**Kick-off: benchtop electronic pipetting system, 96 channels**

Research and screening laboratories fill microplates faster than people can with hand pipettes, but many have no room or budget for a full robot. We will sell them a bench instrument that fills a whole plate at once. The operator guides its head by hand, and the machine supplies the force. Plan for 300 a year. It is a premium product: cost matters less than trust in it.

**The work**
- 96 channels, up to 300 µl each, drawn in within 2 s.
- Two plates side by side, to ANSI/SLAS 1-2004 (at most 128.26 x 85.98 mm), with wells at 9 mm to ANSI/SLAS 4-2004. It must also reach every well of a 384-well plate, at 4.5 mm.
- 180 mm free between the plate's seat and the raised head, for tips and deep plates.
- Plate to plate in 1.2 s; full rise in 3 s. Powered motion must not shake open, full plates.
- It seats a whole rack of tips with 1200 N, and sheds them without being touched.
- Heads change without tools. The machine carries 0.17 kg of liquid and tips.

**The bench**
- At most 470 wide, 420 deep and 610 mm high in any position; at most 28 kg.
- External supply, 24 V and 150 W.
- Indoor use, with spills and daily wiping.

**Safety**
- To IEC 61010-1: no opening over 8 mm to moving drives, and a means of carrying that bears four times the weight.
- The head stays up when power fails, and stops on the way down if it meets more than 40 N.
- A 150 N shove on the handle does no harm.
- It must travel without its moving parts shifting.

Processes and suppliers are open.

## Design

**1. What the brief loads**

Three loads rule the machine.
- Seating tips takes 1200 N, or 12.5 N for each of 96 tips.
- A hand may shove the handle with 150 N.
- Carrying asks for 4 x 25 kg x 9.81, about 980 N.

The liquid weighs only 29 g, so tips and safety size the drives.

**2. The plates stand still and the head travels**

A sliding table under a fixed head is simpler. Two nests at 148 mm pitch make a table about 318 mm long without its levers, which sweeps 466 mm. That barely fits the width, and it shakes open plates. So a tower travels 250 mm along a fixed deck, and a carriage climbs it by 205 mm.

For 384-well plates the tower makes the 4.5 mm step sideways. A hand lever shifts each nest 4.5 mm front to back, with a detent, which saves a powered axis.

**3. Keep the 1200 N inside the deck**

Rails behind the plates, 100 mm from the head's centre, would take 1200 x 0.1 = 120 N m of tipping. I hang two size 9 rails under the deck's top instead, 48 mm before and behind the head's centre line. The push then passes through the middle of four sliders, 300 N each. A wheel at the tower's rear carries the overhang on the bottom plate.

On the tower, the head sits 88 mm ahead of the lead screw: 1200 x 0.088 = 106 N m. One size 15 rail takes it, with outer sliders 122 mm apart, so 866 N each.

**4. A screw that holds by itself**

A ball screw or a belt would need a brake. A trapezoidal 16 x 4 screw locks itself: its slope is 4/(π x 14) = 0.09, below the friction of about 0.13 that an efficiency of 0.4 implies.

- The servo gives 0.5 N m through 20:36 teeth: 0.5 x 1.8 x 0.97 x 0.4 x 2π/0.004 = 548 N rated, and three times that at peak.
- With a dry nut the peak falls to about 1320 N, still over 1200 N.
- Seating loads the screw in tension between nut and foot, so it can't buckle. A double-row bearing and a steel retainer hold the foot.

The carriage hangs from the nut with 6.4 mm of float, and two springs bear part of its weight. An obstacle lifts it, a switch trips after 0.9 mm, and 5.5 mm remain for braking. To seat tips, the nut lands on its bracket. The operator must press a button on top of the carriage to allow that. That alone would leave a hand free to be crushed, so the controller also asks for the other on the handle, and stops when either lets go.

**5. Sideways, the tower pulls itself along**

A long belt is anchored at both ends of the deck and wraps a 20-tooth pulley on the tower. A flat 0.083 N m motor drives it 3:1: 0.083 x 3 x 0.9/0.00637 = 35 N. Even if all 25 kg moved, that is 1.4 m/s², so 200 mm/s is reached in 0.14 s.

**6. Ninety-six pistons on one plate**

A 4 mm piston moves 12.57 mm², so 300 µl takes 23.9 mm. A 3 mm piston needs 42 mm and a taller head. With 5 mm, each 0.01 mm of error costs 0.2 µl, against 0.13 µl. Each piston runs through a fixed O-ring, squeezed (1.5 - 1.25)/1.5 = 17%.

A stepper with an 8 x 2 ball screw gives 0.36 x 0.9 x 2π/0.002 = 1018 N at full speed. A second actuator for ejecting would crowd the carriage. Here the pistons run 10.5 mm past zero and push a stripper plate. Its underside has 1.2 mm steps, so tips leave two rows at a time. Even with two such steps at once I estimate 587 N, a factor of 1.7.

**7. A head that changes by hand**

The head slides in from the right on two wedges, whose ramps one knob drives home without play. Its studs enter a T-slot on the piston drive. A switch proves the head is seated, and two spring plungers push it free when the knob is undone.

**8. The hand as the control**

The handle stands on a 7075 load cell with a 10 mm square neck. With 150 N sideways, 49 mm ahead of the neck's root and 66 mm above its middle:
- bending is 150 x 49/167 = 44 MPa
- torsion is 150 x 66/208 = 48 MPa

The worst case is a sideways push at the handle's top, 199 mm above the neck's middle. Torsion then rises to 150 x 199/208 = 144 MPa, which equals 1.73 x 144 = 249 MPa in tension, about half the yield of 7075.

**9. Processes for 300 a year**

- **Deck:** sand-cast A356, with drafted walls of about 6 to 8 mm above the rim; rail pads milled in one set-up. Die-casting tools would not pay.
- **Frame and head plates, bench brackets:** 6061, milled or laser-cut, except the stainless seal plate and carriage guard; dowels locate the main joints, with a slot for the second of two dowels where both join the same pair of pieces.
- **Tower covers:** folded 5052, welded and powder coated.
- **Shell, cap, door, side panel:** moulded PC-ABS with draft, for smooth faces that wipe clean.
- **Handle, bracket cover and keys:** printed PA12; their free shapes need no tools.
- **Pistons and tip fittings:** 28,800 of each a year, so headed and ground stainless, and moulded PPS.
- **Bought:** rails, motors, screws, belts, bearings, seals, switches.

**10. Cables and power**

A cable chain brings 24 V to the tower. A flat eight-core cable hangs in a loop inside the tower and follows a side plate into the carriage. Ties hold the X motor's leads in a groove, clear of belts and rails.

**Assembly**
1. Fit rails and sliders under the deck.
2. Build the support block with shaft, motor and rollers; bolt it to the sliders.
3. Fit long belt, cable chain and rear guard.
4. Draw in the lead screw, lay the Z belt over it, and add cheeks, motor and upright.
5. Add carriage frame, nut, top plate, bottom plate, bench brackets and nests.
6. Fit main board, tower covers, load cell, carriage guard, piston drive, carriage shell and handle.
7. Build the head aside; slide it in and shut the door.

**Service**
- A hatch below reaches the X motor's screws.
- To change the Z belt, lock nut and top plate come off and the screw is wound up 45 mm.
- Tip seals can be changed from outside.

**Check against the brief**

| Target | Verdict |
|---|---|
| 96 x 300 µl | Met: 327 µl at the home switch |
| Drawn in within 2 s | Met: 23.9/15 = 1.6 s |
| Two plates; 384 wells | Met: pockets 128.4 x 86.1 mm; 4.5 mm both ways |
| 180 mm free | Met: 212 mm |
| Plate to plate, 1.2 s | Met by calculation: about 0.9 s before friction |
| Rise in 3 s | Met: 205/85 = 2.4 s |
| Plates not shaken | To be tested: no drive moves the nests, but the tower's starts and stops may rock the deck on its rubber feet |
| Seat with 1200 N | To be tested: the motor's peak leaves only 10% spare on a dry nut; if that falls short, a motor pulley of 18 teeth, with a Z belt of 80 teeth for 81, gives about 1460 N and still lifts the head in 2.7 s |
| Shed tips untouched | To be tested |
| Heads without tools | To be tested: 500 N on the M5 thread takes about 0.2 x 500 x 0.005 = 0.5 N m; a smooth 16 mm knob would ask 0.5/0.016 = 31 N of thumb and finger, and the lobed one of 32 mm asks 16 N |
| 0.17 kg carried | Met: 548 N rated exceeds the whole machine's weight |
| 470 x 420 x 610 mm | Met: about 424 x 379 x 551, knob and raised handle included |
| 28 kg | 25 kg estimated; to be weighed |
| 24 V, 150 W | Met for the lasting draw: a 4 A fuse keeps it near 96 W; against short peaks the controller must cap the Z and X motors, rated at 120 + 50 = 170 W together |
| Spills and wiping | Deck has a 2.5 mm rear lip; to be tested |
| Openings of 8 mm | Not yet met: 7.8 mm at the rear guard, where 0.2 mm of play in its screw holes uses up the rest, so its bar must move up 0.5 mm; with the door off, the head's window of 99 x 70 mm bares the piston drive, so the head switch must cut the stepper, by a circuit that isn't in the model yet; elsewhere 7 mm at the tower's slots, and at most 86 - 80.5 = 5.5 mm between the carriage guard and the shell's front; without that plate up to 14 mm would be open under the carriage, in front of the head, where a finger could reach the piston drive |
| Carrying, 980 N | To be tested; the grip's calculated worst is 240 MPa, below yield, but 269 MPa if the machine weighs the full 28 kg, and then its legs must be wider |
| Head stays up | To be tested: by calculation friction of 0.13 beats a slope of 0.09, but grease can bring it near 0.1; if the head creeps, the Z motor needs a holding brake |
| Stop at 40 N | About 32 N estimated to lift the carriage, and 34 N at the trip, as the springs slacken by 2.3 N over 0.9 mm; the sliders' friction comes on top; to be tested, and above 40 N the springs must bear more of the weight |
| 150 N shove | To be tested: the load cell's neck holds by calculation, but a push at the handle's top loads the stem's one M6 screw with 150 x 194/6 = 4850 N, for which its preload has yet to be worked out, and the printed handle is to be tested; with the head raised 150 N x 0.42 m = 63 N m would tip a loose machine, whose weight gives only about 245 N x 0.135 m = 33 N m on feet 270 mm apart front to rear, so four brackets under the bottom plate are screwed to the bench with 6 mm screws; 150 x 0.55 = 83 N m at the handle's top loads the rear two, 238 mm behind the front feet, with 83/0.238 = 349 N even without the weight, or 174 N each, which bends them to at most 174 x 32/101 = 55 MPa |
| Safe transport | To be tested: a 6 mm pin locks the parked tower and a foam pad spares the load cell; a jolt could still lift the carriage by its 6.4 mm of float, so parking ends by winding the nut 6.4/4 = 1.6 turns down on to its bracket, which leaves no float and presses the carriage on its lower buffers; as this overrides the trip switch, it needs both hands, as seating does |
| Cost | Not costed |

**Trade-offs I accept**
- The fuse keeps the Z motor from full force at full speed.
- If the seals break out at one and a half times their friction, the ejecting factor falls to about 1.4.
- The carrying grip reaches 980 x 50/204 = 240 MPa if only its legs' 34 mm width works, against a yield near 276.
- Moulds for the large covers weigh heavily on 300 a year.
- Dosing accuracy is still to be measured.

A separate emergency stop is missed: the power switch cuts the drives, but the screw then holds a trapped hand fast. A stop button on the deck's front must raise the head and then cut them, by a timer that doesn't wait for a faulty drive. The timer's circuit, the button's room behind the deck's front and a way for its lead to the tower, where the cable groove is full, have yet to be worked out.

The model below has neither this stop nor the two changes that the openings need, and both hold up its release.

design.py (build123d, millimetres) builds the pieces and their assembly, and ends with product, the parts list, where each made piece names the folder of its shop programs. Its other words: bodies: what moves as one, the first standing still; joins: how the copies of a body hold; joints: a tree, each at 0 in the pose drawn; after: joints that move first; holds_by: the pair that keeps a setting, or hand, or load; flexible: thin and springy; stops: copies that meet at the end of a range; loops: pins that close a linkage; couples: gears, screws, belts and cables; followers: pushed along until they touch; springs: their two ends; cables: drawn only; order: each copy with the way it comes from, and how far; show: about six seconds of the product at work; along: threaded on before the wire is fixed; slings: cloth or cord fast to two bodies; bends: pressed aside as the other moves; in_place: wound, tied or threaded where it sits; yearly: how many are made in a year; spec: the ratings, loads, sizes and flows of such a product; drives: what moves each axis; tools: tool points with their payload; unit: two parts of one bought reducer or screw; tolerances: datums, sizes and fits that matter, by piece. Part 1 of 5:

FILE: design.py
"""Benchtop electronic pipetting system: a deck with two nests, a tower that travels along it, a carriage that climbs the tower, and a 96-channel head."""

import functools
import math
from typing import NamedTuple

from build123d import *


X, Y, Z = Vector(1, 0, 0), Vector(0, 1, 0), Vector(0, 0, 1)
SIDES = (-1, 1)
CUT = Mode.SUBTRACT

X_TRAVEL = 125  # each way
Z_TRAVEL = 205
STROKE, EJECT, EJECT_GAP = 27, 10.5, 0.5  # pistons up, pistons down, idle way to the stripper's rods
P_HOME = 26  # the home switch ends the working stroke here, at 327 microlitres a channel
PARK_LIFT = 12  # the carriage rises this far to unlock the tower
INDEX = 2.25  # each way: half the 4.5 grid of a 384-well plate; the same step of the X axis gives the other two quadrants

# ---- Deck
FOOT_D, FOOT_H = 20, 9
FRONT_FEET, REAR_FEET = [(s * 196, -78) for s in SIDES], [(s * 165, 192) for s in SIDES]
FLOOR_T, FLOOR_HALF, FLOOR_REAR = 10, 182, 208
FLOOR_TOP = FOOT_H + FLOOR_T
BENCH_BRACKET, BENCH_BRACKET_HOLES, BENCH_SCREW_X = (50, 30, 8.5), [(10, s * 8) for s in SIDES], 42  # long, wide, high; from its inner end
DECK_HALF, DECK_FRONT, DECK_REAR, DECK_BOTTOM, DECK_TOP = 210, -92, 66, 10, 74
DECK_CORNER, DECK_EDGE, DECK_DRAFT = 10, 3, 1
DECK_WALL, CEILING, POCKET_DRAFT, REBATE, REBATE_R = 7, 66, 1.5, 5, 6.5
LIP_HALF, LIP_Y, LIP_H, LIP_R = 190, (60, 62.5), 2.5, 1.2  # spill guard along the rear edge, clear of the indexed nests
NAME_PLATE, NAME_PLATE_Y = (76, 160, 23, 53, 3), -89.6  # recess in the front: x, z, corners; its floor
GATE_HALF, PAD_HALF, PAD_Z = 189, 184, 63  # rear opening, and the rails' pads
LINTEL_Y, LINTEL_Z, GATE_R = 61.5, 54.8, 8  # the rear wall comes down to the support block
FENCE_Y, FENCE_T, FENCE_HALF, SILL_Z, BAR_Z, BAR_W, BAR_HOLE = 63.3, 3, 200, (19.5, 34), 43, 8, 10  # the guard in that opening
PADS_Y, RAIL_EDGE = ((-56, -40), (29, 61)), (3.5, 1.5, 173)  # each rail is pushed against an edge on its pad: wide, high, half length
BOSS_X, BOSS_Y, ANCHOR_Z, ANCHOR_REAR = 190, 12, 33, 44  # end bosses
FRONT_BOSS_Y = -72
PANEL_Z, ROCKER_Y, INLET_Y = 38, -36, -61  # switch in the right end, socket in the left
ROCKER_X, ROCKER_RECESS, ROCKER_HOLE = 204.5, (36, 26), (19.2, 12.9)
INLET_X, INLET_RECESS, INLET_D = -207, 20, 12

# ---- Nests: each about the middle of its pocket, outer end toward +x
NEST_MIDDLE, NEST_PITCH = -17.5, 148
NEST_INNER, NEST_OUTER, NEST_BULGE, NEST_HALF, BULGE_HALF = -68.5, 77, 85, 57, 42
NEST_GAP, NEST_FLOOR, NEST_RIM, NEST_TOP, NEST_STEP = 1, 13, 15.5, 18, 32
POCKET, POCKET_LEAD = (128.4, 86.1), 1.5  # ANSI/SLAS 1-2004 footprint at its largest, 128.26 x 85.98, with play
END_HOLES = [(s * 19, 12.5) for s in SIDES]
KEY_X, KEY_W, KEY_H, KEY_L, KEY_ANGLE, KEY_PLAY = 46, 18, 3.5, 100, 60, 0.2  # dovetail keys
PIVOT_X, LEVER_Z, LEVER_T, LEVER_ROOM = 12, 3.6, 3, 7.6
LEVER_SWING = round(math.degrees(math.atan(INDEX / PIVOT_X)), 1)
DETENT_R, DETENT_HOLE, BALL_D, DETENT_TOP, LEVER_NECK = 58, 2.5, 4, 16, 8
BALL_X, KEEPER, KEEPER_T, KEEPER_Y = PIVOT_X + DETENT_R, (82, 8), 2.5, 36.5
BALL_Z = LEVER_Z + LEVER_T + math.sqrt(BALL_D**2 - DETENT_HOLE**2) / 2
GRIP_X, GRIP_W, GRIP_Z, TANG_END = (86, 100), 16, (2, 20), 96

# ---- X axis
X_RAILS, X_RAIL_L, X_SLIDER_X = (-48, 48), 375, 40
GUIDE_GROOVE = 1  # depth of the grooves whose one wall lines up a rail or its sliders
BLOCK_HALF, BLOCK_Y, BLOCK_Z = 61, (-60, 157), (35, 54)
SHAFT_X, SHAFT_D, SHAFT_Z, HUB_ROOM_Z = -27, 5, (23, 64), 41
X_TEETH, X_BELT_TEETH, X_CENTRES = (20, 60), 100, 58.62  # 2 mm GT pitch
X_MOTOR_X, X_MOTOR_D, X_MOTOR_L = SHAFT_X + X_CENTRES, 43, 24
X_PLATE_Z, X_PLATE_T, X_PLATE, X_OPENING = 46, 3, (50, 48), (34, 30)
HATCH, HATCH_LAP, HATCH_T = (0, 64, -50, 26), 9, 1  # under the X motor, with the tower in the middle
SWITCH_ROOM = (40, 17, 8)  # under the block's right end, for the power switch's terminals: from x, wide, high
SHORT_BELT_Z, LONG_BELT_Z, LONG_BELT_END = 59.7, 28.5, 187.5
ROLLER_D, ROLLER_FLANGE, ROLLER_Y, ROLLER_SLEEVE = 12, 14.5, 20, 12.5
BELT_BACK = ROLLER_Y + ROLLER_D / 2
ANCHOR_Y, ANCHOR_T, ANCHOR_X, CLAMP_X, CLAMP_T = 28, 12, (175.5, 190, 203), (178.5, 184.5), 2
CABLE_GROOVE, GROOVE_W, GROOVE_DEPTHS = ((-4, -66), (-4, 0), (-4, 24), (-4, 52), (-46, 89)), 12, (4.5, 9, 4.5, 4.5)
LANES, LANE_Z = {"home": -4.7, "minus": -2.8, "motor": -0.45, "encoder": 2.2, "plus": 4.6}, 51  # the cables lie side by side in that groove
CHAIN_Y, CHAIN_W, CHAIN_H, CHAIN_R, CHAIN_LOOP, CHAIN_END, CHAIN_LINK = -73, 14, 10, 15, 88, 10, 13
CHAIN_SHELF, CHAIN_INSERT = FLOOR_TOP + 2 * CHAIN_R, 4.2
BRACKET_T, BRACKET_X, BRACKET_Z = 2, (4, 32), 33
X_SENSOR = (-40, 33)
PARK_X, PARK_PIN, PARK_SEAT, PARK_HOLE = -23, (6, 125), 11, 7  # the transport lock: its pin stands deeper in the bottom plate than the carriage floats on its nut
SHAFT_SEAT, THRUST_SEAT, TOP_SEAT = 15.99, 25.99, 18.99  # N7, for the outer rings
BUFFERS_Y, BUFFER_Z = (22, 42), 45
GUARD_Y, GUARD_T = (149, 184), 1

# ---- Tower
TOWER_HALF, TOWER_FRONT, TOWER_REAR, COVER_BOTTOM, TOWER_TOP = 71, 69, 206, 24, 508
SLOT = (53.5, 60.5)
SHEET_T, BEND_R, FLANGE_BOTTOM, FLANGE_CUT, SLOT_BOTTOM, STRIP_FLANGES = 2, 2, 60, 6, 120, (18, 32)
SCOOP_Y, SCOOP_Z, SCOOP_R, SCOOP_END = 139, 494, 72, 422.5
DIMPLE_Y, DIMPLE_Z, DIMPLE_D, DIMPLE_H = (95, 150), 45, 11, 2
CAP_EDGE, CAP_CROWN, CAP_WALL, CAP_DRAFT = 521, 527.5, 3, 1.5
INSIDE_R = 1.5  # where two walls of the cap or the carriage's shell meet inside: half their thickness
CAP_TAIL = ((SCOOP_Y - 3, 68, 519, 525.5), (160, 67.5, 518.5, 524.5), (182, 66, 517, 522), (201, 62, 514.5, 517.5))  # y, half width, edge, crown
CARRY_HALF, CARRY_Y, CARRY_T, CARRY_R = 56, (117, 194), 6, 28  # the grip for carrying, under the cap's overhang
CARRY_GROOVE = (40, 168, 186, 2.5)  # for the fingertips: half length, from, to, deep
LEG_X, LEG_Z, CAP_RIB_X, CAP_INSERT = (31, 48), 486, 44, 4
CHEEK_T, CHEEK_FRONT, CHEEK_REAR, CHEEK_TOP = 6, 72, 203.5, 283
CHEEK_X = BLOCK_HALF + CHEEK_T
BASE_Z, UPRIGHT_Y, TOP_Z, TOP_HALF = (72, 80), (127, 137), (496, 506), 30
TOP_SCREW_Z, CABLE_HOLE, LOOP_HOLE, SENSOR_HOLE = 501, (-44, 152), (21, 416), (-30, 440)
WHEEL_D, WHEEL_Y, WHEEL_BAR_Y, WHEEL_BAR_Z = 33, 182.5, (193.5, 201.5), (26, 58)
WHEEL_Z, WHEEL_SETTING = FLOOR_TOP + WHEEL_D / 2, 3
SHIELD_T, SHIELD_REAR, SHIELD_Z, SHIELD_STEP = 1, 198, (210, 410), 290

# ---- Z axis
SCREW_Y, SCREW_D, Z_LEAD, JOURNAL_D = 88, 16, 4, 10  # the journals lie inside the 11.5 core of a Tr16x4
THRUST_Z, THRUST_D, RETAINER_D, RETAINER_BORE, RETAINER_PCD = (37, 49), 26, 43, 21, 34.5
Z_TEETH, Z_BELT_TEETH, Z_CENTRES = (20, 36), 81, 79.13  # 3 mm GT pitch
SPACER_D, PULLEY_KEY = 14, (3, 1.8)  # DIN 6885: across, and deep in the shaft
Z_PULLEY = (55.5, 71)
Z_BELT_Z = sum(Z_PULLEY) / 2
Z_MOTOR_Y, Z_MOTOR_L, ENCODER_L = SCREW_Y + Z_CENTRES, 93, 18
NEMA23, NEMA23_HOLES, NEMA23_PILOT = 57, 47.14, 38.1
Z_RAIL_BOTTOM, Z_RAIL_L = 104, 390
Z_SENSOR, Z_STOP_X, Z_STOP, Z_POST = (-30, 469), 35, (15, 8), 35  # the lower buffers stand on posts
RAIL_Y = UPRIGHT_Y[0] + GUIDE_GROOVE

# ---- Carriage: about the head's middle, on the plane of the shell's lower edge
CARRIAGE_Z = 113
SHELL_HALF, SHELL_FRONT, SHELL_CORNER_Y, SHELL_REAR, SHELL_WALL, SHELL_DRAFT = 71.5, -91, -84.5, 65.5, 3, 0.7
SHELL_CROWN, CROWN_R = 213.5, 450
HOLLOW_R, HOLLOW_Y, HOLLOW_TOP = 190, -85.5, 159  # finger room behind the handle
DOOR_FRONT, DOOR_TOP, DOOR_X, DOOR_T = -60, 122, 77.5, 2.5
BULGE = ((64, -75, 132, 20, SHELL_REAR), (68.5, -75, 132, 20, 65.1), (DOOR_X - DOOR_T, DOOR_FRONT - 1, DOOR_TOP + 1, 10, 64.5))  # x, front, top, corner, rear
BULGE_ROOM, SHELL_WINDOW = ((66.5, -74, 131.5, 19), (72.8, -59.5, 121.5, 8.5)), (-55.5, 61.7, 90)  # the window's front, rear and top
SHELL_GAP, SHELL_FLANGE, HOOKS_Z, HOOK_SLIDE = 62.6, 1.8, (20, 70), 1.8
PEGS, PEG_D = ((-15, 106), (15, 106)), 4  # the door hangs on these
BEZEL_D, BEZEL_TOP, BUTTON_D, BUTTON_TOP, BUTTON_SKIRT = 76, 216, 64, 221.5, 206
BEZEL_BLEND = (92, 211, 214)  # across its foot, from, to
BUTTON_FLANGE, BUTTON_PCD, BUTTON_PIN, BUTTON_PAD = 69, 62, 3, (5, 2)
BUTTON_GAP, BUTTON_PLAY, BUTTON_TRAVEL = 0.7, 1.2, 1  # round it, over its flange, and under its feet
KNOB_D, KNOB_L, KNOB_Y, KNOB_Z = 32, 11, 55, 29
KNOB_THREAD = 10
PLATE_X, PLATE_FRONT, PLATE_BOTTOM, PLATE_TOP = (54.5, 59.5), -72, 10, 170  # side plates
WINDOW_HALF, WINDOW_TOP, PLATE_STEP = 49.5, 80.5, (-30, 154)
CROSS_Y, CROSS_H, SLIDER_Z = (103, 113), 38, (29, 86, 151)
SHELF_HALF, SHELF_FRONT, SHELF_Z, NUT_BOLT_X = 32, 73, (102, 118), 22
NUT_D, NUT_PLAY, NUT_FLANGE, NUT_POCKET, NUT_BOLT_L, NUT_WASHER = 24, 0.6, (62, 26, 12), (9.2, 9.5), 20, (6.4, 12, 1.6)
NUT_FLOAT = round(NUT_BOLT_L - NUT_WASHER[2] - NUT_FLANGE[2], 1)
GUIDE_Y, GUIDE_SCREW_Y, GUIDE_PIN_Y = (45.5, 63.8), 57.5, 60.5
WEDGE_Z, WEDGE_H, WEDGE_ROOT, WEDGE_PLAY = 29, 4, 22, 0.3
WEDGE_RAMP, WEDGE_SLOPE, WEDGE_R = (48, 55), 2 / 3, 5  # between these x each way, a wedge narrows to its nose and widens to its heel
RAMP_PLACE = 0.02  # each way, on the flanks of those ramps
EJECTORS, EJECTOR = [(s * 18, WEDGE_Z) for s in SIDES], (6, 14, 2.7, 0.3)  # spring plungers: thread, length, pin across, pin out when the head is home
FRONT_T = 8
CARRIAGE_GUARD_T, CARRIAGE_GUARD = 1, [(17.5, -63, 2), (17.5, -80.5, 2), (66, -80.5, 3), (66, -68, 2), (70, -57, 2), (70, -47, 2)]  # its right half, round the bracket cover's tongue
BRIDGE_HALF, BRIDGE_Z, STEPPER_L, P_LEAD, P_SCREW_D, P_SCREW_END = 32, (144, 154), 41, 2, 8, 98
DRIVE_HALF, DRIVE_TOP, ROD_X, ROD_BOTTOM, ROD_L, STUD_X = (46, 16), BRIDGE_Z[0] - STROKE, 38, 97, 70, 25
P_NUT_Z, P_NUT_ROOM, RAMP_L, RAMP_ANGLE = P_SCREW_END + EJECT, 15, 12, 5  # the ball nut never leaves its screw
P_NUT, P_NUT_FLANGE, P_NUT_PCD = (14, 16), (27, 4), 21  # across, high
STUD_NECK, STUD_HEAD, STUD_LEAD = (8, 4), (13, 4), 0.8  # across, high
SHELL_SEATS, SHELL_SPACER, PANEL_BOSSES = ((-35, 106), (35, 106)), 12, ((-25, 58), (25, 58), (5, 22))
HOME_SWITCH, HEAD_SWITCH = (-35, -11), (-36, 20)  # in the bridge, and in the left side plate
CONTACT, CONTACT_TRAVEL, CONTACT_TRIP, HEAD_PRESSED = (6, 13, 2.5, 2.2), 2, 0.5, 1  # both: thread, length, plunger across, plunger out

# ---- Head
GRID, COLUMNS, ROWS = 9, 12, 8  # ANSI/SLAS 4-2004 well positions
HEAD_HALF, HEAD_H, HEAD_END = (54, 45), 46, PLATE_X[1] + 0.5
PISTON_D, PISTON_TIP, PISTON_HEAD, CYLINDER_D = 4, 15, (6, 2), 4.2
END_PLAY = 0.1  # of each piston in its plate and of the studs in their slot; every stroke starts after a short run that takes it up
SEAL_CORD, SEAL_SEAT, HOLD_T = 1.5, (6.5, 1.9), 3
PISTON_PLATE_Z, COUPLING_TOP = (59.5, 65.5), 70.5
T_SLOT, T_SLOT_Z = (16, 4.5), COUPLING_TOP + STUD_NECK[1] - END_PLAY
MARGIN_Y, POST_X, POST_L, STRIP_ROD_X, STRIP_ROD_L, STRIP_SPRING_Z = 39, 45, 60, 27, 60, 30
STRIPPER_HALF, STRIPPER_T, STRIPPER_STEP = (70, 46.5), 6.5, 1.2
FITTING_SHANK, FITTING_D, FITTING_BORE, FITTING_WAIST, FITTING_Z = 4, 6.2, 1.6, -12, (-7, -9.2, -18.5)  # stop shoulder, end of the lobes, tip
FITTING_NECK, FITTING_NOSE, LOBE_D, LOBE_R, LOBE_OFFSET = 4.7, (4.2, 3.5), 5.4, 3.6, 1.2
TIP_SEAL, TIP_SEAL_Z, TIP_GROOVE = (3, 0.8), -12, 1.1
HEAD_GRIP_T, HEAD_GRIP_Z, HEAD_GRIP_OUT, HEAD_GRIP_LIP = 4, (13, 44), 14, (3, 58)  # the lip: thick, top
BUSH, PIN_SEAT = (6, 8, 10), 5.98  # the m6 rods and posts are 0.01 to 0.03 tight in their seats
BUSH_BORE = 6.06  # H7, sized with a mandrel once the bush is pressed in: a running fit on those rods and posts
POST_PLACE = 0.02  # across the zone in which the seat of each post lies
CHANNELS = [((i - (COLUMNS - 1) / 2) * GRID, (j - (ROWS - 1) / 2) * GRID) for i in range(COLUMNS) for j in range(ROWS)]
POSTS = [(s * POST_X, t * MARGIN_Y) for s in SIDES for t in SIDES]
STRIP_RODS = [(s * STRIP_ROD_X, t * MARGIN_Y) for s in SIDES for t in SIDES]

# ---- Handle, in the carriage's frame
ARM_HALF, ARM_FRONT, ARM_TOP, ARM_CHIN, ARM_WALL = 19, -151, (52, 48), 20, 2.5
TONGUE_T, STAY_X = 3, (7, 15)
CELL_Z, CELL_HALF, CELL_FLANGE, CELL_NECK, NECK_W, NECK_R = (27, 41), 8.5, (23, 6.5), (-112, -88), 10, 3  # load cell
STEM_Y, STEM_W, STEM_Z = -134, 12, (39, 100)
HANDLE_WALL, HANDLE_FOOT, COLLAR_Z, HANDLE_END = 2, 51.5, 61, 57
HANDLE = (  # z, half width, back, front, fullness behind, fullness in front
    (42, 12.5, -120.5, -145.5, 2.4, 2.4), (62, 14.2, -119.5, -148.5, 2.4, 2.4), (83, 16.5, -118.5, -152.5, 2.4, 2.4), (104, 18, -120, -157, 2.4, 2.5),
    (125, 18.2, -123, -159.8, 2.4, 2.8), (146, 19, -125, -159.6, 2.4, 3.6), (167, 21, -126, -153.6, 2.6, 5), (188, 21.7, -124, -146.6, 3, 6),
    (209, 21.3, -119, -139.6, 3.4, 6), (230, 20, -113, -132.6, 3.6, 6), (251, 18, -106.5, -125.6, 3.6, 6))
PARTING = ((-132, 40), (-136.5, 80), (-141, 120), (-141.5, 150), (-135.5, 185), (-128, 212), (-114, 255))
FACE_SEAM = ((-162, 100), (-154.5, 110), (-153.3, 128), (-152.5, 148), (-144.3, 179), (-134, 210), (-119, 255))
FACE_AT, FACE_LEAN = (0, -149.6, 179), 18.4  # middle of the touch wheel
DISPLAY_V, LENS, WHEEL_PAD_D = 31.5, (27, 28), 31
PICTURE, GLASS, GLASS_BORDER, GLASS_PLAY = 23.4, (26.2, 29.2, 1.5), 1.4, 0.3  # a 1.3 inch panel, its tail at the top
TAIL_W, TAIL_SOCKET_V = 12, 42
RUN_V, EJECT_V, EJECT_KEY, EJECT_SURROUND = -22.5, -48, (19, 22), 2.2
KEY_FLANGE, KEY_LAP, WINDOW_PLAY, HANDLE_BOARD_N, TOP_BOSS_V = (-9.6, -8.4), 1.2, 0.2, -13, 51.5
EJECT_SWITCH_V = -46  # the eject key's switch and springs stand in a row under its crest, so that it doesn't cock
KEY_GAP, KEY_POCKET = 0.8, (4.2, -7)  # from a key to its switch; the seat of a return spring: across, floor
LENS_N, LENS_T, WINDOW_MARGIN, DISPLAY_N, WHEEL_N = -1.2, 1, 0.5, -2.2, -1.8
WHEEL_RINGS, ELECTRODE, CONNECTOR_Y = (WHEEL_PAD_D, 13), (12, 99, 114), -126
LABEL_Z, LABEL, SEAM = 73, (19, 4.5), (0.8, 0.5)  # recess for the volume label; the collar's seam, wide and deep
FOAM = (60, 36, 82)

# ---- Boards, and their sockets as (kind, ways, x, y) on each
BOARD_T, HANDLE_BOARD_T = 1.6, 1
MAIN_BOARD, MAIN_BOARD_Z, MAIN_SPACER = (110, 170), 310, 8
MAIN_HOLES = [(s * 50, y) for s in SIDES for y in (-80, -30, 30, 80)]
MAIN_SOCKETS = {"J1": ("power", 2, 38, -74), "J2": ("power", 3, 14, -74), "J3": ("power", 3, -28, -74), "J4": ("signal", 8, 32, 58), "J5": ("signal", 8, -32, 58),
                "J6": ("signal", 3, 36, 76), "J7": ("signal", 3, 20, 76), "J8": ("signal", 9, -27, 76)}
CARRIAGE_BOARD, CARRIAGE_SPACER = (92, 92), 45
CARRIAGE_HOLES = [(s * 35, t * 26) for s in SIDES for t in SIDES]
CARRIAGE_SOCKETS = {"J1": ("signal", 9, 31.25, 39), "J2": ("signal", 4, 0, 39), "J3": ("signal", 3, -30, 39),
                    "J4": ("signal", 3, -34, -39), "J5": ("signal", 3, -18, -39), "J6": ("signal", 8, 5, -39), "J7": ("signal", 5, 30, -39)}
HANDLE_BOARD = ((-9, -53), (9, -53), (15, -15), (15, 47.5), (-15, 47.5), (-15, -15))
HANDLE_HOLES = ((0, -32.7), (-12, 13.2), (12, 13.2))
RUN_PINS, EJECT_PINS = [(s * 8.6, -21) for s in SIDES], [(s * 6.4, EJECT_SWITCH_V) for s in SIDES]
KEY_PINS = RUN_PINS + EJECT_PINS
HANDLE_SOCKETS, ELECTRODE_PAD = {"J1": ("signal", 5, 0, -15)}, (-11, -13)
SOCKET = {"power": (5.08, 7, 8.6, 22), "signal": (2.5, 4.9, 5.75, 9.8)}  # pitch, length over the pins, width, height with the plug
KEY_SWITCH, KEY_TRAVEL = (6, 3.5, 3.5, 0.8), 0.3  # PTS645: case across, case high, plunger across, plunger out
TRIP_SWITCH, TRIP_X, TRIP_TRAVEL, TRIP_PRESSED = (5.8, 6.5, 2.5, 3), 24, 2.1, 1.5  # the nut holds it shut; it opens 0.9 into the nut's float

# ---- What holds the cables
GROMMET = (12, 16, 20, 17.2)  # bore, hole, flange, bead
FLAT_CABLE, CLIP_SCREW, CLIP_T, CLIP_H = (1, 10), 7, 2, 12
TOWER_CLIP, CARRIAGE_CLIP = (LOOP_HOLE[0], 370), (51.5, SLIDER_Z[2] + 5)  # the two ends of the hanging loop
TIES_Y, TIE_Z, TIED_Z, TIE_HOLE = (58, 78), 164, (171, 175), 3.4
GROOVE_TIES, TIE_POCKET, LANE_TOP = ((0, 38), (2, 22), (3, 40)), (21, 7), LANE_Z + 1.3  # in the support block: a leg of its groove, and how far along it
CEILING_WIRE, FLOOR_WIRES, WIRE_LIFT = -67, (-56, CHAIN_Y - 1.5), 2
FUSE_X, FUSE_HOLDER, RECEPTACLE_X = -160, (26, 12, 14), 190.5

# ---- Frames
CARRIAGE = Pos(0, 0, CARRIAGE_Z)
NESTS = [Pos(NEST_MIDDLE + s * NEST_PITCH / 2, 0, DECK_TOP) * Rot(0, 0, 90 - 90 * s) for s in SIDES]
BENCH_PLACES = [Pos(s * 150, -60, FOOT_H) * Rot(0, 0, -90) for s in SIDES] + [Pos(s * 155.5, 160, FOOT_H) * Rot(0, 0, 90 - 90 * s) for s in SIDES]  # two point forward, two outward
FACE = Plane(FACE_AT, x_dir=X, z_dir=Z.rotate(Axis.X, 90 - FACE_LEAN))
ON_FACE = CARRIAGE * FACE.location
ON_MAIN_BOARD = Plane((0, UPRIGHT_Y[1] + MAIN_SPACER, MAIN_BOARD_Z), x_dir=-X, z_dir=Y).location
ON_CARRIAGE_BOARD = CARRIAGE * Pos(0, 0, BRIDGE_Z[1] + CARRIAGE_SPACER)
ON_HANDLE_BOARD = ON_FACE * Pos(0, 0, HANDLE_BOARD_N)

# ---- Standard parts
PITCH = {2: 0.4, 3: 0.5, 4: 0.7, 5: 0.8, 6: 1}
CLEARANCE = {2: 2.4, 2.2: 2.5, 3: 3.4, 4: 4.5, 5: 5.5, 6: 6.6}
COUNTERBORE = {2.2: 5, 3: 6.5, 4: 8, 6: 11}
SHOULDER = {4: (7, 3, 3, 5), 6: (10, 4.5, 5, 8)}
MGN9 = dict(w=9, h=6.5, pitch=20, seat=3, block=(40, 20, 10), holes=(16, 15), lift=2, tapped=3)
MGN15 = dict(w=15, h=10, pitch=40, seat=5.5, block=(42, 32, 16), holes=(20, 25), lift=4, tapped=4)
GT2, GT3 = (2, 0.25, 0.75, 0.38), (3, 0.38, 1.14, 0.88)  # pitch, pitch line to land, tooth, pitch line to back
SENSOR, SENSOR_SCREW, SENSOR_PEG = (20, 8, 4), -6, 6  # flat Hall switch


def facing(at, way):
    """A place whose z points along way."""
    return Plane(at, z_dir=way).location


def square(half_x, half_y, x=0, y=0):
    return [(x + s * half_x, y + t * half_y) for s in SIDES for t in SIDES]


def ring(d, count, x=0, y=0, start=0):
    return [(x + d / 2 * math.cos(a := math.radians(start + 360 * k / count)), y + d / 2 * math.sin(a)) for k in range(count)]


class Screws(NamedTuple):
    """Like screws or dowels: seats are (middle of the head's bearing face, way of the shank); grip is the way to the tapped piece; sink, the counterbore's depth."""

    standard: str
    d: float
    length: float
    seats: list
    grip: float
    sink: float = 0

    @property
    def name(self):
        return f"{self.standard} {'' if self.standard in ('TAPPING', 'ISO2338') else 'M'}{self.d:g}x{self.length:g}"

    @property
    def places(self):
        return [facing(at, -way) for at, way in self.seats]


def down(points, z):
    return [((x, y, z), -Z) for x, y in points]


def up(points, z):
    return [((x, y, z), Z) for x, y in points]


def rearward(points, y):
    return [((x, y, z), Y) for x, z in points]


def forward(points, y):
    return [((x, y, z), -Y) for x, z in points]


def inward(points, x, sides=SIDES):
    return [((s * x, y, z), -s * X) for s in sides for y, z in points]


def into_face(points, n, way=-1):
    return [(FACE.from_local_coords((u, v, n)), way * FACE.z_dir) for u, v in points]


ROLLER_X = X_TEETH[0] * GT2[0] / math.tau + GT2[3] + ROLLER_D / 2
ROLLERS = [(SHAFT_X + s * ROLLER_X, ROLLER_Y) for s in SIDES]
Z_RAIL_HOLES = [Z_RAIL_BOTTOM + 15 + k * MGN15["pitch"] for k in range(10)]
X_SLIDERS = [(s * X_SLIDER_X, y) for y in X_RAILS for s in SIDES]
SLIDER_TOP, SLIDER_Y = BLOCK_Z[1] - GUIDE_GROOVE, CROSS_Y[1] - GUIDE_GROOVE
NUT_Z = SHELF_Z[1] + NUT_FLOAT
NUT_TOP = NUT_Z + NUT_FLANGE[2]
TRIP_Z = NUT_TOP + TRIP_SWITCH[1] + TRIP_SWITCH[3] - TRIP_PRESSED
CLAMP_Y = BELT_BACK + GT2[1] + GT2[2] + GT2[3] + CLAMP_T

# Set screws, shoulder screws, index pins, spring plungers, threaded switches and the screws of rollers, wheel, studs and stem go in with thread locker
# Screws of the deck and the nests
FRONT_FOOT_SCREWS = Screws("ISO7380", 5, 25, up(FRONT_FEET, FOOT_H - 4), 4 + FLOOR_T)
REAR_FOOT_SCREWS = Screws("ISO7380", 5, 12, up(REAR_FEET, FOOT_H - 4), 4)
FLOOR_SCREWS = Screws("ISO10642", 5, 20, up([(s * 196, 51.5) for s in SIDES], FOOT_H), FLOOR_T)
BENCH_BRACKET_SCREWS = Screws("ISO10642", 5, 16, up([tuple((at * Pos(u, v)).position)[:2] for at in BENCH_PLACES for u, v in BENCH_BRACKET_HOLES], FOOT_H - BENCH_BRACKET[2]), BENCH_BRACKET[2])
X_RAIL_SCREWS = Screws("ISO4762", 3, 8, up([(x, y) for y in X_RAILS for x in (-180, -140, -80, 0, 80, 140, 180)], PAD_Z - MGN9["seat"]), MGN9["seat"])
ANCHOR_SCREWS = Screws("ISO4762", 4, 16, up(square(196.5, 8, 0, ANCHOR_Y), ANCHOR_Z - 8), 8, ANCHOR_T - 8)
CLAMP_SCREWS = Screws("ISO4762", 3, 10, forward([(s * x, LONG_BELT_Z) for s in SIDES for x in CLAMP_X], CLAMP_Y), CLAMP_Y - BELT_BACK)
KEY_HOLES = [(0, s * 35) for s in SIDES]
KEYS = [nest * Pos(s * KEY_X, 0) for nest in NESTS for s in SIDES]
FIXTURE_HOLES, FIXTURE_SEAT = [(key.position.X, s * 17) for key in (KEYS[1], KEYS[3]) for s in SIDES], (13, 4.3)
KEY_SCREWS = Screws("ISO10642", 3, 8, down([(key.position.X, y) for key in KEYS for _, y in KEY_HOLES], DECK_TOP + KEY_H - 0.2), KEY_H - 0.2, 0.2)
KEEPER_SCREWS = Screws("ISO10642", 3, 8, up([((nest * Pos(BALL_X, 0)).position.X, s * KEEPER_Y) for nest in NESTS for s in SIDES], DECK_TOP + LEVER_Z - KEEPER_T), KEEPER_T)
CHAIN_FOOT_SCREWS = Screws("ISO10642", 3, 14, up([(CHAIN_END + CHAIN_LINK / 2, CHAIN_Y)], FOOT_H), FLOOR_T)
HATCH_SCREWS = Screws("ISO7380", 3, 8, up([(x + s * HATCH_LAP / 2, y) for s, x in zip(SIDES, HATCH) for y in (HATCH[2] + 8, HATCH[3] - 8)], FOOT_H - HATCH_T), HATCH_T)
FENCE_SCREWS = Screws("ISO7380", 3, 8, forward([(s * 194.5, z) for s in SIDES for z in (27, BAR_Z)], FENCE_Y + FENCE_T), FENCE_T)
# Screws of the tower
X_SLIDER_SCREWS = Screws("ISO4762", 3, 10, up([p for x, y in X_SLIDERS for p in square(MGN9["holes"][0] / 2, MGN9["holes"][1] / 2, x, y)], SLIDER_TOP - 7.5), 7.5, 10.5)
X_MOTOR_SCREWS = Screws("ISO7380", 3, 6, down(ring(22, 3, X_MOTOR_X), X_PLATE_Z + X_PLATE_T), X_PLATE_T)
X_PLATE_SCREWS = Screws("ISO7380", 3, 8, up(square(18.5, 19, X_MOTOR_X), X_PLATE_Z), X_PLATE_T)
ROLLER_SCREWS = Screws("ISO7380", 4, 20, up(ROLLERS, BLOCK_Z[0] - ROLLER_SLEEVE), ROLLER_SLEEVE)
BRACKET_SCREWS = Screws("ISO7380", 3, 8, rearward([(sum(BRACKET_X) / 2 + s * 8, 38.5) for s in SIDES], BLOCK_Y[0] - BRACKET_T), BRACKET_T)
CHAIN_HEAD_SCREWS = Screws("ISO7380", 3, 6, up([(CHAIN_END + CHAIN_LINK / 2, CHAIN_Y)], CHAIN_SHELF - BRACKET_T), BRACKET_T)
X_SENSOR_SCREWS = Screws("ISO7380", 3, 10, down([(X_SENSOR[0] + SENSOR_SCREW, X_SENSOR[1])], BLOCK_Z[1] + SENSOR[2]), SENSOR[2])
RETAINER_SCREWS = Screws("ISO4762", 4, 18, up(ring(RETAINER_PCD, 4, 0, SCREW_Y, 45), BLOCK_Z[0]), THRUST_Z[1] - BLOCK_Z[0])
CHEEK_SCREWS = Screws("ISO10642", 5, 16, inward([(y, sum(BLOCK_Z) / 2) for y in (106, 118, 130)], CHEEK_X), CHEEK_T)
CHEEK_PINS = Screws("ISO2338", 5, 16, inward([(y, sum(BLOCK_Z) / 2) for y in (82, 141)], CHEEK_X), CHEEK_T)
UPRIGHT_PINS = Screws("ISO2338", 5, 16, inward([(sum(UPRIGHT_Y) / 2, z) for z in (115, 250)], CHEEK_X), CHEEK_T)
UPRIGHT_SCREWS = Screws("ISO10642", 5, 16, inward([(sum(UPRIGHT_Y) / 2, z) for z in (100, 155, 210, 265)], CHEEK_X), CHEEK_T)
BASE_SCREWS = Screws("ISO10642", 4, 16, inward([(y, sum(BASE_Z) / 2) for y in (84, 130, 185)], CHEEK_X), CHEEK_T)
WHEEL_BAR_SCREWS = Screws("ISO10642", 4, 16, inward([(sum(WHEEL_BAR_Y) / 2, z) for z in (37, 51)], CHEEK_X), CHEEK_T)
WHEEL_SCREWS = Screws("ISO7380", 6, 12, forward([(0, WHEEL_Z)], WHEEL_BAR_Y[0] + 4.5), 4.5, 3.5)
GUARD_SCREWS = Screws("ISO7380", 3, 8, up([(s * 40, GUARD_Y[0] + 4) for s in SIDES], BLOCK_Z[0] - GUARD_T), GUARD_T)
TOWER_CLIP_SCREWS = Screws("ISO7380", 3, 8, rearward([(TOWER_CLIP[0] + CLIP_SCREW, TOWER_CLIP[1])], UPRIGHT_Y[0] - CLIP_T), CLIP_T)
Z_MOTOR_SCREWS = Screws("ISO4762", 4, 16, up(square(NEMA23_HOLES / 2, NEMA23_HOLES / 2, 0, Z_MOTOR_Y), BASE_Z[0]), BASE_Z[1] - BASE_Z[0])
Z_RAIL_SCREWS = Screws("ISO4762", 3, 12, rearward([(0, z) for z in Z_RAIL_HOLES], RAIL_Y - MGN15["seat"]), MGN15["seat"])
Z_SENSOR_SCREWS = Screws("ISO7380", 3, 10, rearward([(Z_SENSOR[0], Z_SENSOR[1] - SENSOR_SCREW)], UPRIGHT_Y[0] - SENSOR[2]), SENSOR[2])
TOP_SCREWS = Screws("ISO10642", 4, 20, forward([(s * 20, TOP_SCREW_Z) for s in SIDES], UPRIGHT_Y[1]), UPRIGHT_Y[1] - UPRIGHT_Y[0])
STRIP_TOP_SCREWS = Screws("ISO7380", 3, 8, down([(s * 22, TOWER_FRONT + 12) for s in SIDES], TOWER_TOP), SHEET_T)
STRIP_FOOT_SCREWS = Screws("ISO7380", 3, 8, down([(s * 45, TOWER_FRONT + 26) for s in SIDES], BASE_Z[1] + SHEET_T), SHEET_T)
MAIN_BOARD_SCREWS = Screws("ISO7380", 3, 6, forward([(-x, MAIN_BOARD_Z + y) for x, y in MAIN_HOLES], UPRIGHT_Y[1] + MAIN_SPACER + BOARD_T), BOARD_T)
SHIELD_SCREWS = Screws("ISO7380", 3, 8, inward([(sum(UPRIGHT_Y) / 2, z) for z in (305, 375)], BLOCK_HALF + SHIELD_T), SHIELD_T)
COVER_SCREWS = Screws("ISO7380", 4, 8, inward([(y, DIMPLE_Z) for y in DIMPLE_Y], TOWER_HALF - DIMPLE_H), SHEET_T)
CARRY_SCREWS = Screws("ISO7380", 5, 22, forward([(s * sum(LEG_X) / 2, TOP_SCREW_Z) for s in SIDES], SCOOP_Y), SCOOP_Y - UPRIGHT_Y[0])
CAP_SCREWS = Screws("ISO10642", 4, 10, up([(s * 22, y) for s in SIDES for y in (124, 158)], TOWER_TOP), CARRY_T)
DRIVE_PULLEY_SCREWS = Screws("ISO4026", 3, 5, [((SHAFT_X - 7, 0, 36.5), X)], 0)
BIG_PULLEY_SCREWS = Screws("ISO4026", 3, 10, [((SHAFT_X - 12, 0, SHORT_BELT_Z), X)], 0)
X_PINION_SCREWS = Screws("ISO4026", 3, 3, [((X_MOTOR_X - 5, 0, SHORT_BELT_Z), X)], 0)
Z_PINION_SCREWS = Screws("ISO4026", 4, 4, [((0, Z_MOTOR_Y - 7.5, Z_BELT_Z), Y)], 0)
# Screws of the carriage, in its frame
PLATE_T = PLATE_X[1] - PLATE_X[0]
CROSS_ENDS = Screws("ISO10642", 4, 16, inward([(sum(CROSS_Y) / 2, z + s * 11) for z in SLIDER_Z for s in SIDES], PLATE_X[1]), PLATE_T)
CROSS_PINS = Screws("ISO2338", 3, 12, inward([(sum(CROSS_Y) / 2, z) for z in SLIDER_Z], PLATE_X[1]), PLATE_T)
Z_SLIDER_SCREWS = Screws("ISO4762", 3, 8, rearward([p for z in SLIDER_Z for p in square(MGN15["holes"][1] / 2, MGN15["holes"][0] / 2, 0, z)], SLIDER_Y - 4.5), 4.5, 4.5)
TRIP_SCREWS = Screws("ISO4762", 2, 10, rearward([(TRIP_X + s * 3.25, TRIP_Z - 1.5) for s in SIDES], CROSS_Y[0] - TRIP_SWITCH[0]), TRIP_SWITCH[0])
REAR_GUIDE_ENDS = Screws("ISO10642", 5, 16, inward([(GUIDE_SCREW_Y, WEDGE_Z + s * 12) for s in SIDES], PLATE_X[1]), PLATE_T)
FRONT_GUIDE_ENDS = Screws("ISO10642", 5, 16, inward([(-GUIDE_SCREW_Y, WEDGE_Z + s * 12) for s in SIDES], PLATE_X[1]), PLATE_T)
GUIDE_PINS = Screws("ISO2338", 3, 12, inward(square(GUIDE_PIN_Y, 4, 0, WEDGE_Z), PLATE_X[1]), PLATE_T)
CARRIAGE_CLIP_SCREWS = Screws("ISO7380", 3, 8, forward([(CARRIAGE_CLIP[0] - CLIP_SCREW, CARRIAGE_CLIP[1])], CROSS_Y[1] + CLIP_T), CLIP_T)
FRONT_ENDS = Screws("ISO10642", 3, 12, inward([(PLATE_FRONT + FRONT_T / 2, WEDGE_Z + s * 12) for s in SIDES], PLATE_X[1]), PLATE_T)
BRIDGE_ENDS = Screws("ISO10642", 4, 16, inward([(s * 15, sum(BRIDGE_Z) / 2) for s in SIDES], PLATE_X[1]), PLATE_T)
STEPPER_SCREWS = Screws("ISO4762", 4, 16, up(square(NEMA23_HOLES / 2, NEMA23_HOLES / 2), BRIDGE_Z[0]), BRIDGE_Z[1] - BRIDGE_Z[0])
P_NUT_SCREWS = Screws("ISO4762", 3, 10, down(ring(P_NUT_PCD, 4, start=45), P_NUT_Z + P_NUT_FLANGE[1]), P_NUT_FLANGE[1])
CARRIAGE_BOARD_SCREWS = Screws("ISO7380", 3, 6, down(CARRIAGE_HOLES, BRIDGE_Z[1] + CARRIAGE_SPACER + BOARD_T), BOARD_T)
CELL_SCREWS = Screws("ISO7380", 5, 14, rearward([(s * 17, sum(CELL_Z) / 2) for s in SIDES], PLATE_FRONT - CELL_FLANGE[1]), CELL_FLANGE[1])
SHELL_SCREWS = Screws("ISO10642", 3, 8, inward(SHELL_SEATS, DOOR_X - DOOR_T), DOOR_X - DOOR_T - PLATE_X[1] - SHELL_SPACER)
PANEL_SCREWS = Screws("ISO10642", 3, 10, [((-PLATE_X[0], y, z), -X) for y, z in PANEL_BOSSES], PLATE_T)
FRONT_Y, FRONT_TOP = PLATE_FRONT + FRONT_T / 2, WEDGE_Z + CROSS_H / 2
CARRIAGE_GUARD_SCREWS = Screws("ISO7380", 3, 8, up([(s * 36, FRONT_Y) for s in SIDES], PLATE_BOTTOM - CARRIAGE_GUARD_T), CARRIAGE_GUARD_T)
ARM_SCREWS = Screws("ISO7380", 3, 10, up([(s * 4, FRONT_Y) for s in SIDES], PLATE_BOTTOM - TONGUE_T) + down([(s * sum(STAY_X) / 2, FRONT_Y) for s in SIDES], FRONT_TOP + TONGUE_T), TONGUE_T)
STEM_SCREWS = Screws("ISO4762", 6, 20, up([(0, STEM_Y)], CELL_Z[0]), STEM_Z[0] - CELL_Z[0])
HANDLE_SCREWS = Screws("ISO7380", 3, 20, forward([(0, z) for z in (72, 92)], STEM_Y + STEM_W / 2 + 3), STEM_W + 3, 12)
FACE_SCREWS = Screws("TAPPING", 2.2, 9.5, into_face([(0, TOP_BOSS_V)], -13.5, 1), 3, 8)
HANDLE_BOARD_SCREWS = Screws("TAPPING", 2.2, 6.5, into_face(HANDLE_HOLES, HANDLE_BOARD_N + HANDLE_BOARD_T), HANDLE_BOARD_T)
# Screws of the head
HOLD_SCREWS = Screws("ISO10642", 3, 10, down([(x, t * MARGIN_Y) for x in (-9, 9) for t in SIDES] + square(36, MARGIN_Y), HEAD_H + HOLD_T), HOLD_T)
COUPLING_SCREWS = Screws("ISO10642", 3, 10, down(square(9, MARGIN_Y) + square(36, MARGIN_Y), COUPLING_TOP), COUPLING_TOP - PISTON_PLATE_Z[1])
STUD_SCREWS = Screws("ISO10642", 4, 12, down([(s * STUD_X, 0) for s in SIDES], COUPLING_TOP + STUD_NECK[1] + STUD_HEAD[1]), STUD_NECK[1] + STUD_HEAD[1])
HEAD_GRIP_SCREWS = Screws("ISO7380", 3, 10, inward([(s * MARGIN_Y, 20) for s in SIDES], HEAD_END + HEAD_GRIP_T, (1,)), HEAD_GRIP_T)


# ---- Sketches and features that many pieces share


def outline(points, plane=Plane.XY):
    """A polygon; a third number rounds that corner."""
    with BuildSketch(plane) as sketch:
        Polygon(*[p[:2] for p in points], align=None)
        for u, v, r in (p for p in points if len(p) == 3):
            fillet(sketch.vertices().sort_by_distance((u, v, 0))[0], r)
    return sketch.sketch


def rectangle(u0, u1, v0, v1, r=0, plane=Plane.XY):
    return outline([(u, v, r) if r else (u, v) for u, v in ((u0, v0), (u1, v0), (u1, v1), (u0, v1))], plane)


def slots(centres, length, width, plane=Plane.XY, angle=0):
    with BuildSketch(plane) as sketch:
        with Locations(*centres):
            SlotOverall(length, width, rotation=angle)
    return sketch.sketch


def level(z):
    return Plane.XY.offset(z)


def side(x):
    """Sketch in y and z, at that x."""
    return Plane.YZ.offset(x)


def front(y):
    """Sketch in x and z, at that y."""
    return Plane.XZ.offset(-y)


def block(x0, x1, y0, y1, z0, z1, mode=Mode.ADD):
    with Locations(((x0 + x1) / 2, (y0 + y1) / 2, (z0 + z1) / 2)):
        Box(abs(x1 - x0), abs(y1 - y0), abs(z1 - z0), mode=mode)


def rods(places, d, z0, z1, mode=Mode.ADD):
    """A cylinder at each place, from z0 to z1 along that place's own z."""
    with Locations(*places), Locations((0, 0, (z0 + z1) / 2)):
        Cylinder(d / 2, abs(z1 - z0), mode=mode)


def bores(places, d, z0, z1):
    rods(places, d, z0, z1, CUT)


def cones(places, d0, z0, d1, z1, mode=CUT):
    """A cone at each place, d0 across at z0 and d1 across at the higher z1."""
    with Locations(*places), Locations((0, 0, (z0 + z1) / 2)):
        Cone(d0 / 2, d1 / 2, z1 - z0, mode=mode)


@functools.cache
def spun(*profile):
    """The solid that (diameter, z) corners sweep about z."""
    return Solid.revolve(outline([(d / 2, z) for d, z in profile], Plane.XZ).face(), 360, Axis.Z)


def turned(*profile):
    add(spun(*profile))


def holes(places, *steps):
    """A stepped hole at each place: (diameter, z) corners from its mouth inward."""
    with Locations(*places):
        add(spun((0, steps[0][1]), *steps, *([(0, steps[-1][1])] if steps[-1][0] else [])), mode=CUT)


def point(d, z):
    """The corners of a drill's point under full diameter d at z."""
    return (d, z), (0, z - d / 2 / math.tan(math.radians(70)))


def seat(places, d, z0, z1):
    """A fitted bore from z0 down to z1, with a lead-in."""
    holes(places, (d + 0.8, z0), (d, z0 - 0.4), (d, z1))


def blind_thread(d, z0, z1):
    """A thread from z0 down to z1, with its core hole two pitches deeper."""
    return (d, z0), (d, z1), (d - PITCH[d], z1), *point(d - PITCH[d], z1 - 2 * PITCH[d])


def clear(*sets, frame=Location()):
    """Clearance holes for these screws, with their countersinks or counterbores."""
    for s in sets:
        d = CLEARANCE[s.d]
        if s.standard == "ISO10642":
            head = (2.24 * s.d + 2 * s.sink, s.sink), (d, d / 2 - 1.12 * s.d)
        else:
            head = ((COUNTERBORE[s.d], s.sink), (COUNTERBORE[s.d], 0), (d, 0)) if s.sink else ((d, 0),)
        holes([frame * p for p in s.places], *head, (d, -s.grip))


def tap(*sets, through=0, frame=Location()):
    """Tapped holes for these screws: blind, or through that thickness."""
    for s in sets:
        steps = ((s.d, -s.grip), (s.d, -s.grip - through)) if through else blind_thread(s.d, -s.grip, -s.length - 2 * PITCH[s.d])
        holes([frame * p for p in s.places], *steps)


def dowel_holes(*sets, frame=Location()):
    """Reamed through, a slip fit: the outer plate comes off its dowels."""
    for s in sets:
        bores([frame * p for p in s.places], s.d + 0.02, 0, -s.grip)


DOWEL_SLOT = 0.6  # its straight length


def dowel_slots(s):
    """Of each pair of dowels, the second stands in a slot that points at the first."""
    planes = [Plane(at, x_dir=Vector(first) - Vector(at), z_dir=-way) for (first, _), (at, way) in zip(s.seats[::2], s.seats[1::2])]
    return [slots(ORIGIN, s.d + 0.02 + DOWEL_SLOT, s.d + 0.02, plane) for plane in planes]


def dowel_pairs(*sets):
    """A reamed hole and a slot, both a slip fit, so that the pair goes in whatever its distance."""
    for s in sets:
        dowel_holes(s._replace(seats=s.seats[::2]))
        for slot in dowel_slots(s):
            extrude(slot, -s.grip, mode=CUT)


def dowel_seats(*sets, frame=Location()):
    """Reamed blind, a press fit."""
    for s in sets:
        end, d = -s.length - 1, s.d - 0.02
        holes([frame * p for p in s.places], (d + 0.6, -s.grip), (d, -s.grip - 0.3), (d, end), (d - 0.18, end), *point(d - 0.18, end - 0.5))


def pin_seats(places, z0, z1):
    """Reamed blind from z0 down to z1, a press fit for a pin of 6."""
    holes(places, (PIN_SEAT + 0.8, z0), (PIN_SEAT, z0 - 0.4), (PIN_SEAT, z1), (5.8, z1), *point(5.8, z1 - 1))


def peg_holes(sensors, depth):
    """For the pegs that clock these Hall switches."""
    holes([at * Pos(SENSOR_PEG, 0) for at in sensors], (2.2, 0), *point(2.2, -depth))


def hexagon(across, z0, z1, mode=Mode.ADD):
    with BuildSketch(level(z0)) as sketch:
        RegularPolygon(across / 2, 6, major_radius=False)
    extrude(sketch.sketch, z1 - z0, mode=mode)


def folded(path, thickness, radius, plane):
    """The section of a sheet that is folded square at each corner of path; path runs along its outside, turning left."""
    points = [Vector(*p) for p in path]
    normals = [(b - a).normalized().rotate(Axis.Z, 90) for a, b in zip(points, points[1:])]
    inner = [p + (m + n) * (thickness if 0 < k < len(points) - 1 else thickness / 2) for k, (p, m, n) in enumerate(zip(points, normals[:1] + normals, normals + normals[-1:]))]
    row = lambda line, r: [(p.X, p.Y, r) if 0 < k < len(line) - 1 else (p.X, p.Y) for k, p in enumerate(line)]
    return outline(row(points, radius + thickness) + row(inner, radius)[::-1], plane)


ORIGIN = [Location()]


# ---- Deck


def deck_plan(z):
    """The deck's outside at that height, drafted from its top."""
    k = (DECK_TOP - z) * math.tan(math.radians(DECK_DRAFT))
    return rectangle(k - DECK_HALF, DECK_HALF - k, DECK_FRONT + k, DECK_REAR - k, DECK_CORNER - k, level(z))


def deck_body():
    with BuildPart() as body:
        loft([deck_plan(z) for z in (DECK_BOTTOM, DECK_TOP)], ruled=True)
        fillet(body.edges().group_by(Axis.Z)[-1], DECK_EDGE)
    return body.part


def deck_room_plan(z):
    """The room under the deck as it is cast, between the bosses, at that height."""
    k = (z - DECK_BOTTOM) * math.tan(math.radians(POCKET_DRAFT))
    x, y0, y1, boss = DECK_HALF - DECK_WALL - k, DECK_FRONT + DECK_WALL + k, DECK_REAR - DECK_WALL - k, BOSS_X + 1 - k
    right = [(boss, y0), (boss, FRONT_BOSS_Y + k), (x, FRONT_BOSS_Y + k), (x, BOSS_Y - k), (boss, BOSS_Y - k), (boss, y1)]
    return outline([(u, v, 4) for u, v in right] + [(-u, v, 4) for u, v in right[::-1]], level(z))

def deck_room():
    with BuildPart() as room:
        loft([deck_room_plan(z) for z in (DECK_BOTTOM, CEILING)], ruled=True)
        fillet(room.edges().group_by(Axis.Z)[-1], 2)
    return room.part


RAIL_EDGES = [y - MGN9["w"] / 2 for y in X_RAILS]


def make_deck():
    with BuildPart() as deck:
        add(deck_body())
        add(deck_room(), mode=CUT)
        extrude(rectangle(-LIP_HALF, LIP_HALF, *LIP_Y, LIP_R, level(DECK_TOP)), LIP_H)
        extrude(rectangle(*NAME_PLATE, front(NAME_PLATE_Y)), DECK_WALL, mode=CUT)
        for y0, y1 in PADS_Y:  # pads for the rails
            extrude(rectangle(-PAD_HALF, PAD_HALF, y0, y1, 2, level(PAD_Z)), CEILING - PAD_Z)
        for y in RAIL_EDGES:
            block(-RAIL_EDGE[2], RAIL_EDGE[2], y - RAIL_EDGE[0], y, PAD_Z - RAIL_EDGE[1], PAD_Z)
        block(-GATE_HALF, GATE_HALF, DECK_REAR - 2 * DECK_WALL, DECK_REAR + 1, DECK_BOTTOM, LINTEL_Z, CUT)
        extrude(slots([(0, LINTEL_Y - GATE_R)], 2 * GATE_HALF, 2 * GATE_R, level(LINTEL_Z)), PAD_Z - LINTEL_Z, mode=CUT)  # for the rear sliders
        block(-DECK_HALF, DECK_HALF, FENCE_Y, DECK_REAR + 1, DECK_BOTTOM, LINTEL_Z, CUT)  # seats of the rear guard
        extrude(rectangle(REBATE - DECK_HALF, DECK_HALF - REBATE, DECK_FRONT + REBATE, DECK_REAR - REBATE, REBATE_R, level(DECK_BOTTOM)), FLOOR_TOP - DECK_BOTTOM, mode=CUT)
        extrude(rectangle(REBATE - DECK_HALF, DECK_HALF - REBATE, 0, ANCHOR_REAR, REBATE_R, level(FLOOR_TOP)), ANCHOR_Z - FLOOR_TOP, mode=CUT)
        tap(FRONT_FOOT_SCREWS, FLOOR_SCREWS, X_RAIL_SCREWS, ANCHOR_SCREWS, KEY_SCREWS, FENCE_SCREWS)
        bores(NESTS, 4, 0, CEILING - DECK_TOP)  # tapped for the index pins
        d, deep = FIXTURE_SEAT  # for the screws that hold the casting on the mill; the outer keys cover them
        holes(FIXTURE_HOLES, (d, DECK_TOP), (d, DECK_TOP - deep), (CLEARANCE[6], DECK_TOP - deep - (d - CLEARANCE[6]) / 2 / math.tan(math.radians(59))), (CLEARANCE[6], CEILING))
        bores([(X_SENSOR[0] - X_TRAVEL + 5, X_SENSOR[1])], 6.1, PAD_Z, PAD_Z + 3)  # home magnet
        w, h = ROCKER_RECESS
        extrude(rectangle(ROCKER_Y - w / 2, ROCKER_Y + w / 2, PANEL_Z - h / 2, PANEL_Z + h / 2, 4.5, side(ROCKER_X)), DECK_WALL, mode=CUT)
        w, h = ROCKER_HOLE
        block(ROCKER_X - 5, ROCKER_X, ROCKER_Y - w / 2, ROCKER_Y + w / 2, PANEL_Z - h / 2, PANEL_Z + h / 2, CUT)
        bores([facing((ROCKER_X, y, z), X) for y, z in square(w / 2 - 1, h / 2 - 1, ROCKER_Y, PANEL_Z)], 3.2, 0, -5)  # corner reliefs
        inlet = [facing((INLET_X, INLET_Y, PANEL_Z), -X)]
        bores(inlet, INLET_RECESS, 0, DECK_WALL)
        bores(inlet, INLET_D, 0, -DECK_WALL)
    return deck.part


def make_rear_guard():
    """A sill under the support block and a bar through it: they leave no slot over 8 mm (IEC 61010-1), so that no finger reaches the belt or the ends of the travel."""
    x, (z0, z1), low, top = FENCE_HALF, SILL_Z, BAR_Z - BAR_W / 2, BAR_Z + BAR_W / 2
    with BuildPart() as guard:
        extrude(outline([(-x, z0, 2), (x, z0, 2), (x, top, 2), (-x, top, 2), (-x, low, 2), (GATE_HALF, low, 2), (GATE_HALF, z1, 2), (-x, z1, 2)], front(FENCE_Y)), FENCE_T, dir=Y)
        clear(FENCE_SCREWS)
    return guard.part


PARK = [(PARK_X, sum(CROSS_Y) / 2)]


def make_bottom_plate():
    x, y0, y1 = DECK_HALF - REBATE - 0.5, DECK_FRONT + REBATE + 0.5, DECK_REAR - REBATE - 0.5
    right = [(x, y0, 7), (x, y1, 7), (FLOOR_HALF, y1, 4), (FLOOR_HALF, FLOOR_REAR, 8)]
    with BuildPart() as plate:
        extrude(outline(right + [(-u, v, r) for u, v, r in right[::-1]], level(FOOT_H)), FLOOR_T)
        extrude(rectangle(*HATCH, 6, level(FOOT_H)), FLOOR_T, mode=CUT)  # to the X motor's screws and the chain's fixed link
        seat(PARK, PARK_HOLE, FLOOR_TOP, FOOT_H)  # takes the park pin
        clear(FRONT_FOOT_SCREWS, FLOOR_SCREWS, CHAIN_FOOT_SCREWS)
        tap(REAR_FOOT_SCREWS, HATCH_SCREWS, BENCH_BRACKET_SCREWS, through=FLOOR_T)
    return plate.part


def make_hatch_cover():
    x0, x1, y0, y1 = HATCH
    with BuildPart() as cover:
        extrude(rectangle(x0 - HATCH_LAP, x1 + HATCH_LAP, y0 - 3, y1 + 3, 3, level(FOOT_H - HATCH_T)), HATCH_T)
        clear(HATCH_SCREWS)
    return cover.part


def make_bench_bracket():
    """From the middle of its inner end, under the bottom plate; a 6 mm screw through its outer end holds the machine down on the bench."""
    length, w, t = BENCH_BRACKET
    with BuildPart() as bracket:
        extrude(rectangle(0, length, -w / 2, w / 2, 3, level(-t)), t)
        clear(BENCH_BRACKET_SCREWS._replace(seats=up(BENCH_BRACKET_HOLES, -t)))
        holes([(BENCH_SCREW_X, 0)], (13.4, 0), (CLEARANCE[6], -3.4), (CLEARANCE[6], -t))
    return bracket.part


def make_belt_anchor(s):
    """Holds one end of the long belt; its slots set the tension."""
    x0, x1, x2 = ANCHOR_X
    y = ANCHOR_Y
    with BuildPart() as anchor:
        extrude(outline([(x0, y - 14), (x2, y - 14, 5), (x2, y + 14, 5), (x1, y + 14), (x1, BELT_BACK, 2.5), (x0, BELT_BACK)], level(ANCHOR_Z - ANCHOR_T)), ANCHOR_T)
        seats = [at[:2] for at, _ in ANCHOR_SCREWS.seats if at[0] > 0]
        extrude(slots(seats, 7, CLEARANCE[4], level(ANCHOR_Z - ANCHOR_T)), ANCHOR_T, mode=CUT)
        extrude(slots(seats, 10.5, COUNTERBORE[4], level(ANCHOR_Z - ANCHOR_T)), ANCHOR_SCREWS.sink, mode=CUT)
        tap(CLAMP_SCREWS)
        if s < 0:
            mirror(about=Plane.YZ, mode=Mode.REPLACE)
    return anchor.part


def make_belt_clamp():
    with BuildPart() as clamp:
        extrude(rectangle(-6, 6, -4.4, 4.4, 1), CLAMP_T)
        bores([(s * (CLAMP_X[1] - CLAMP_X[0]) / 2, 0) for s in SIDES], CLEARANCE[3], 0, CLAMP_T)
    return clamp.part
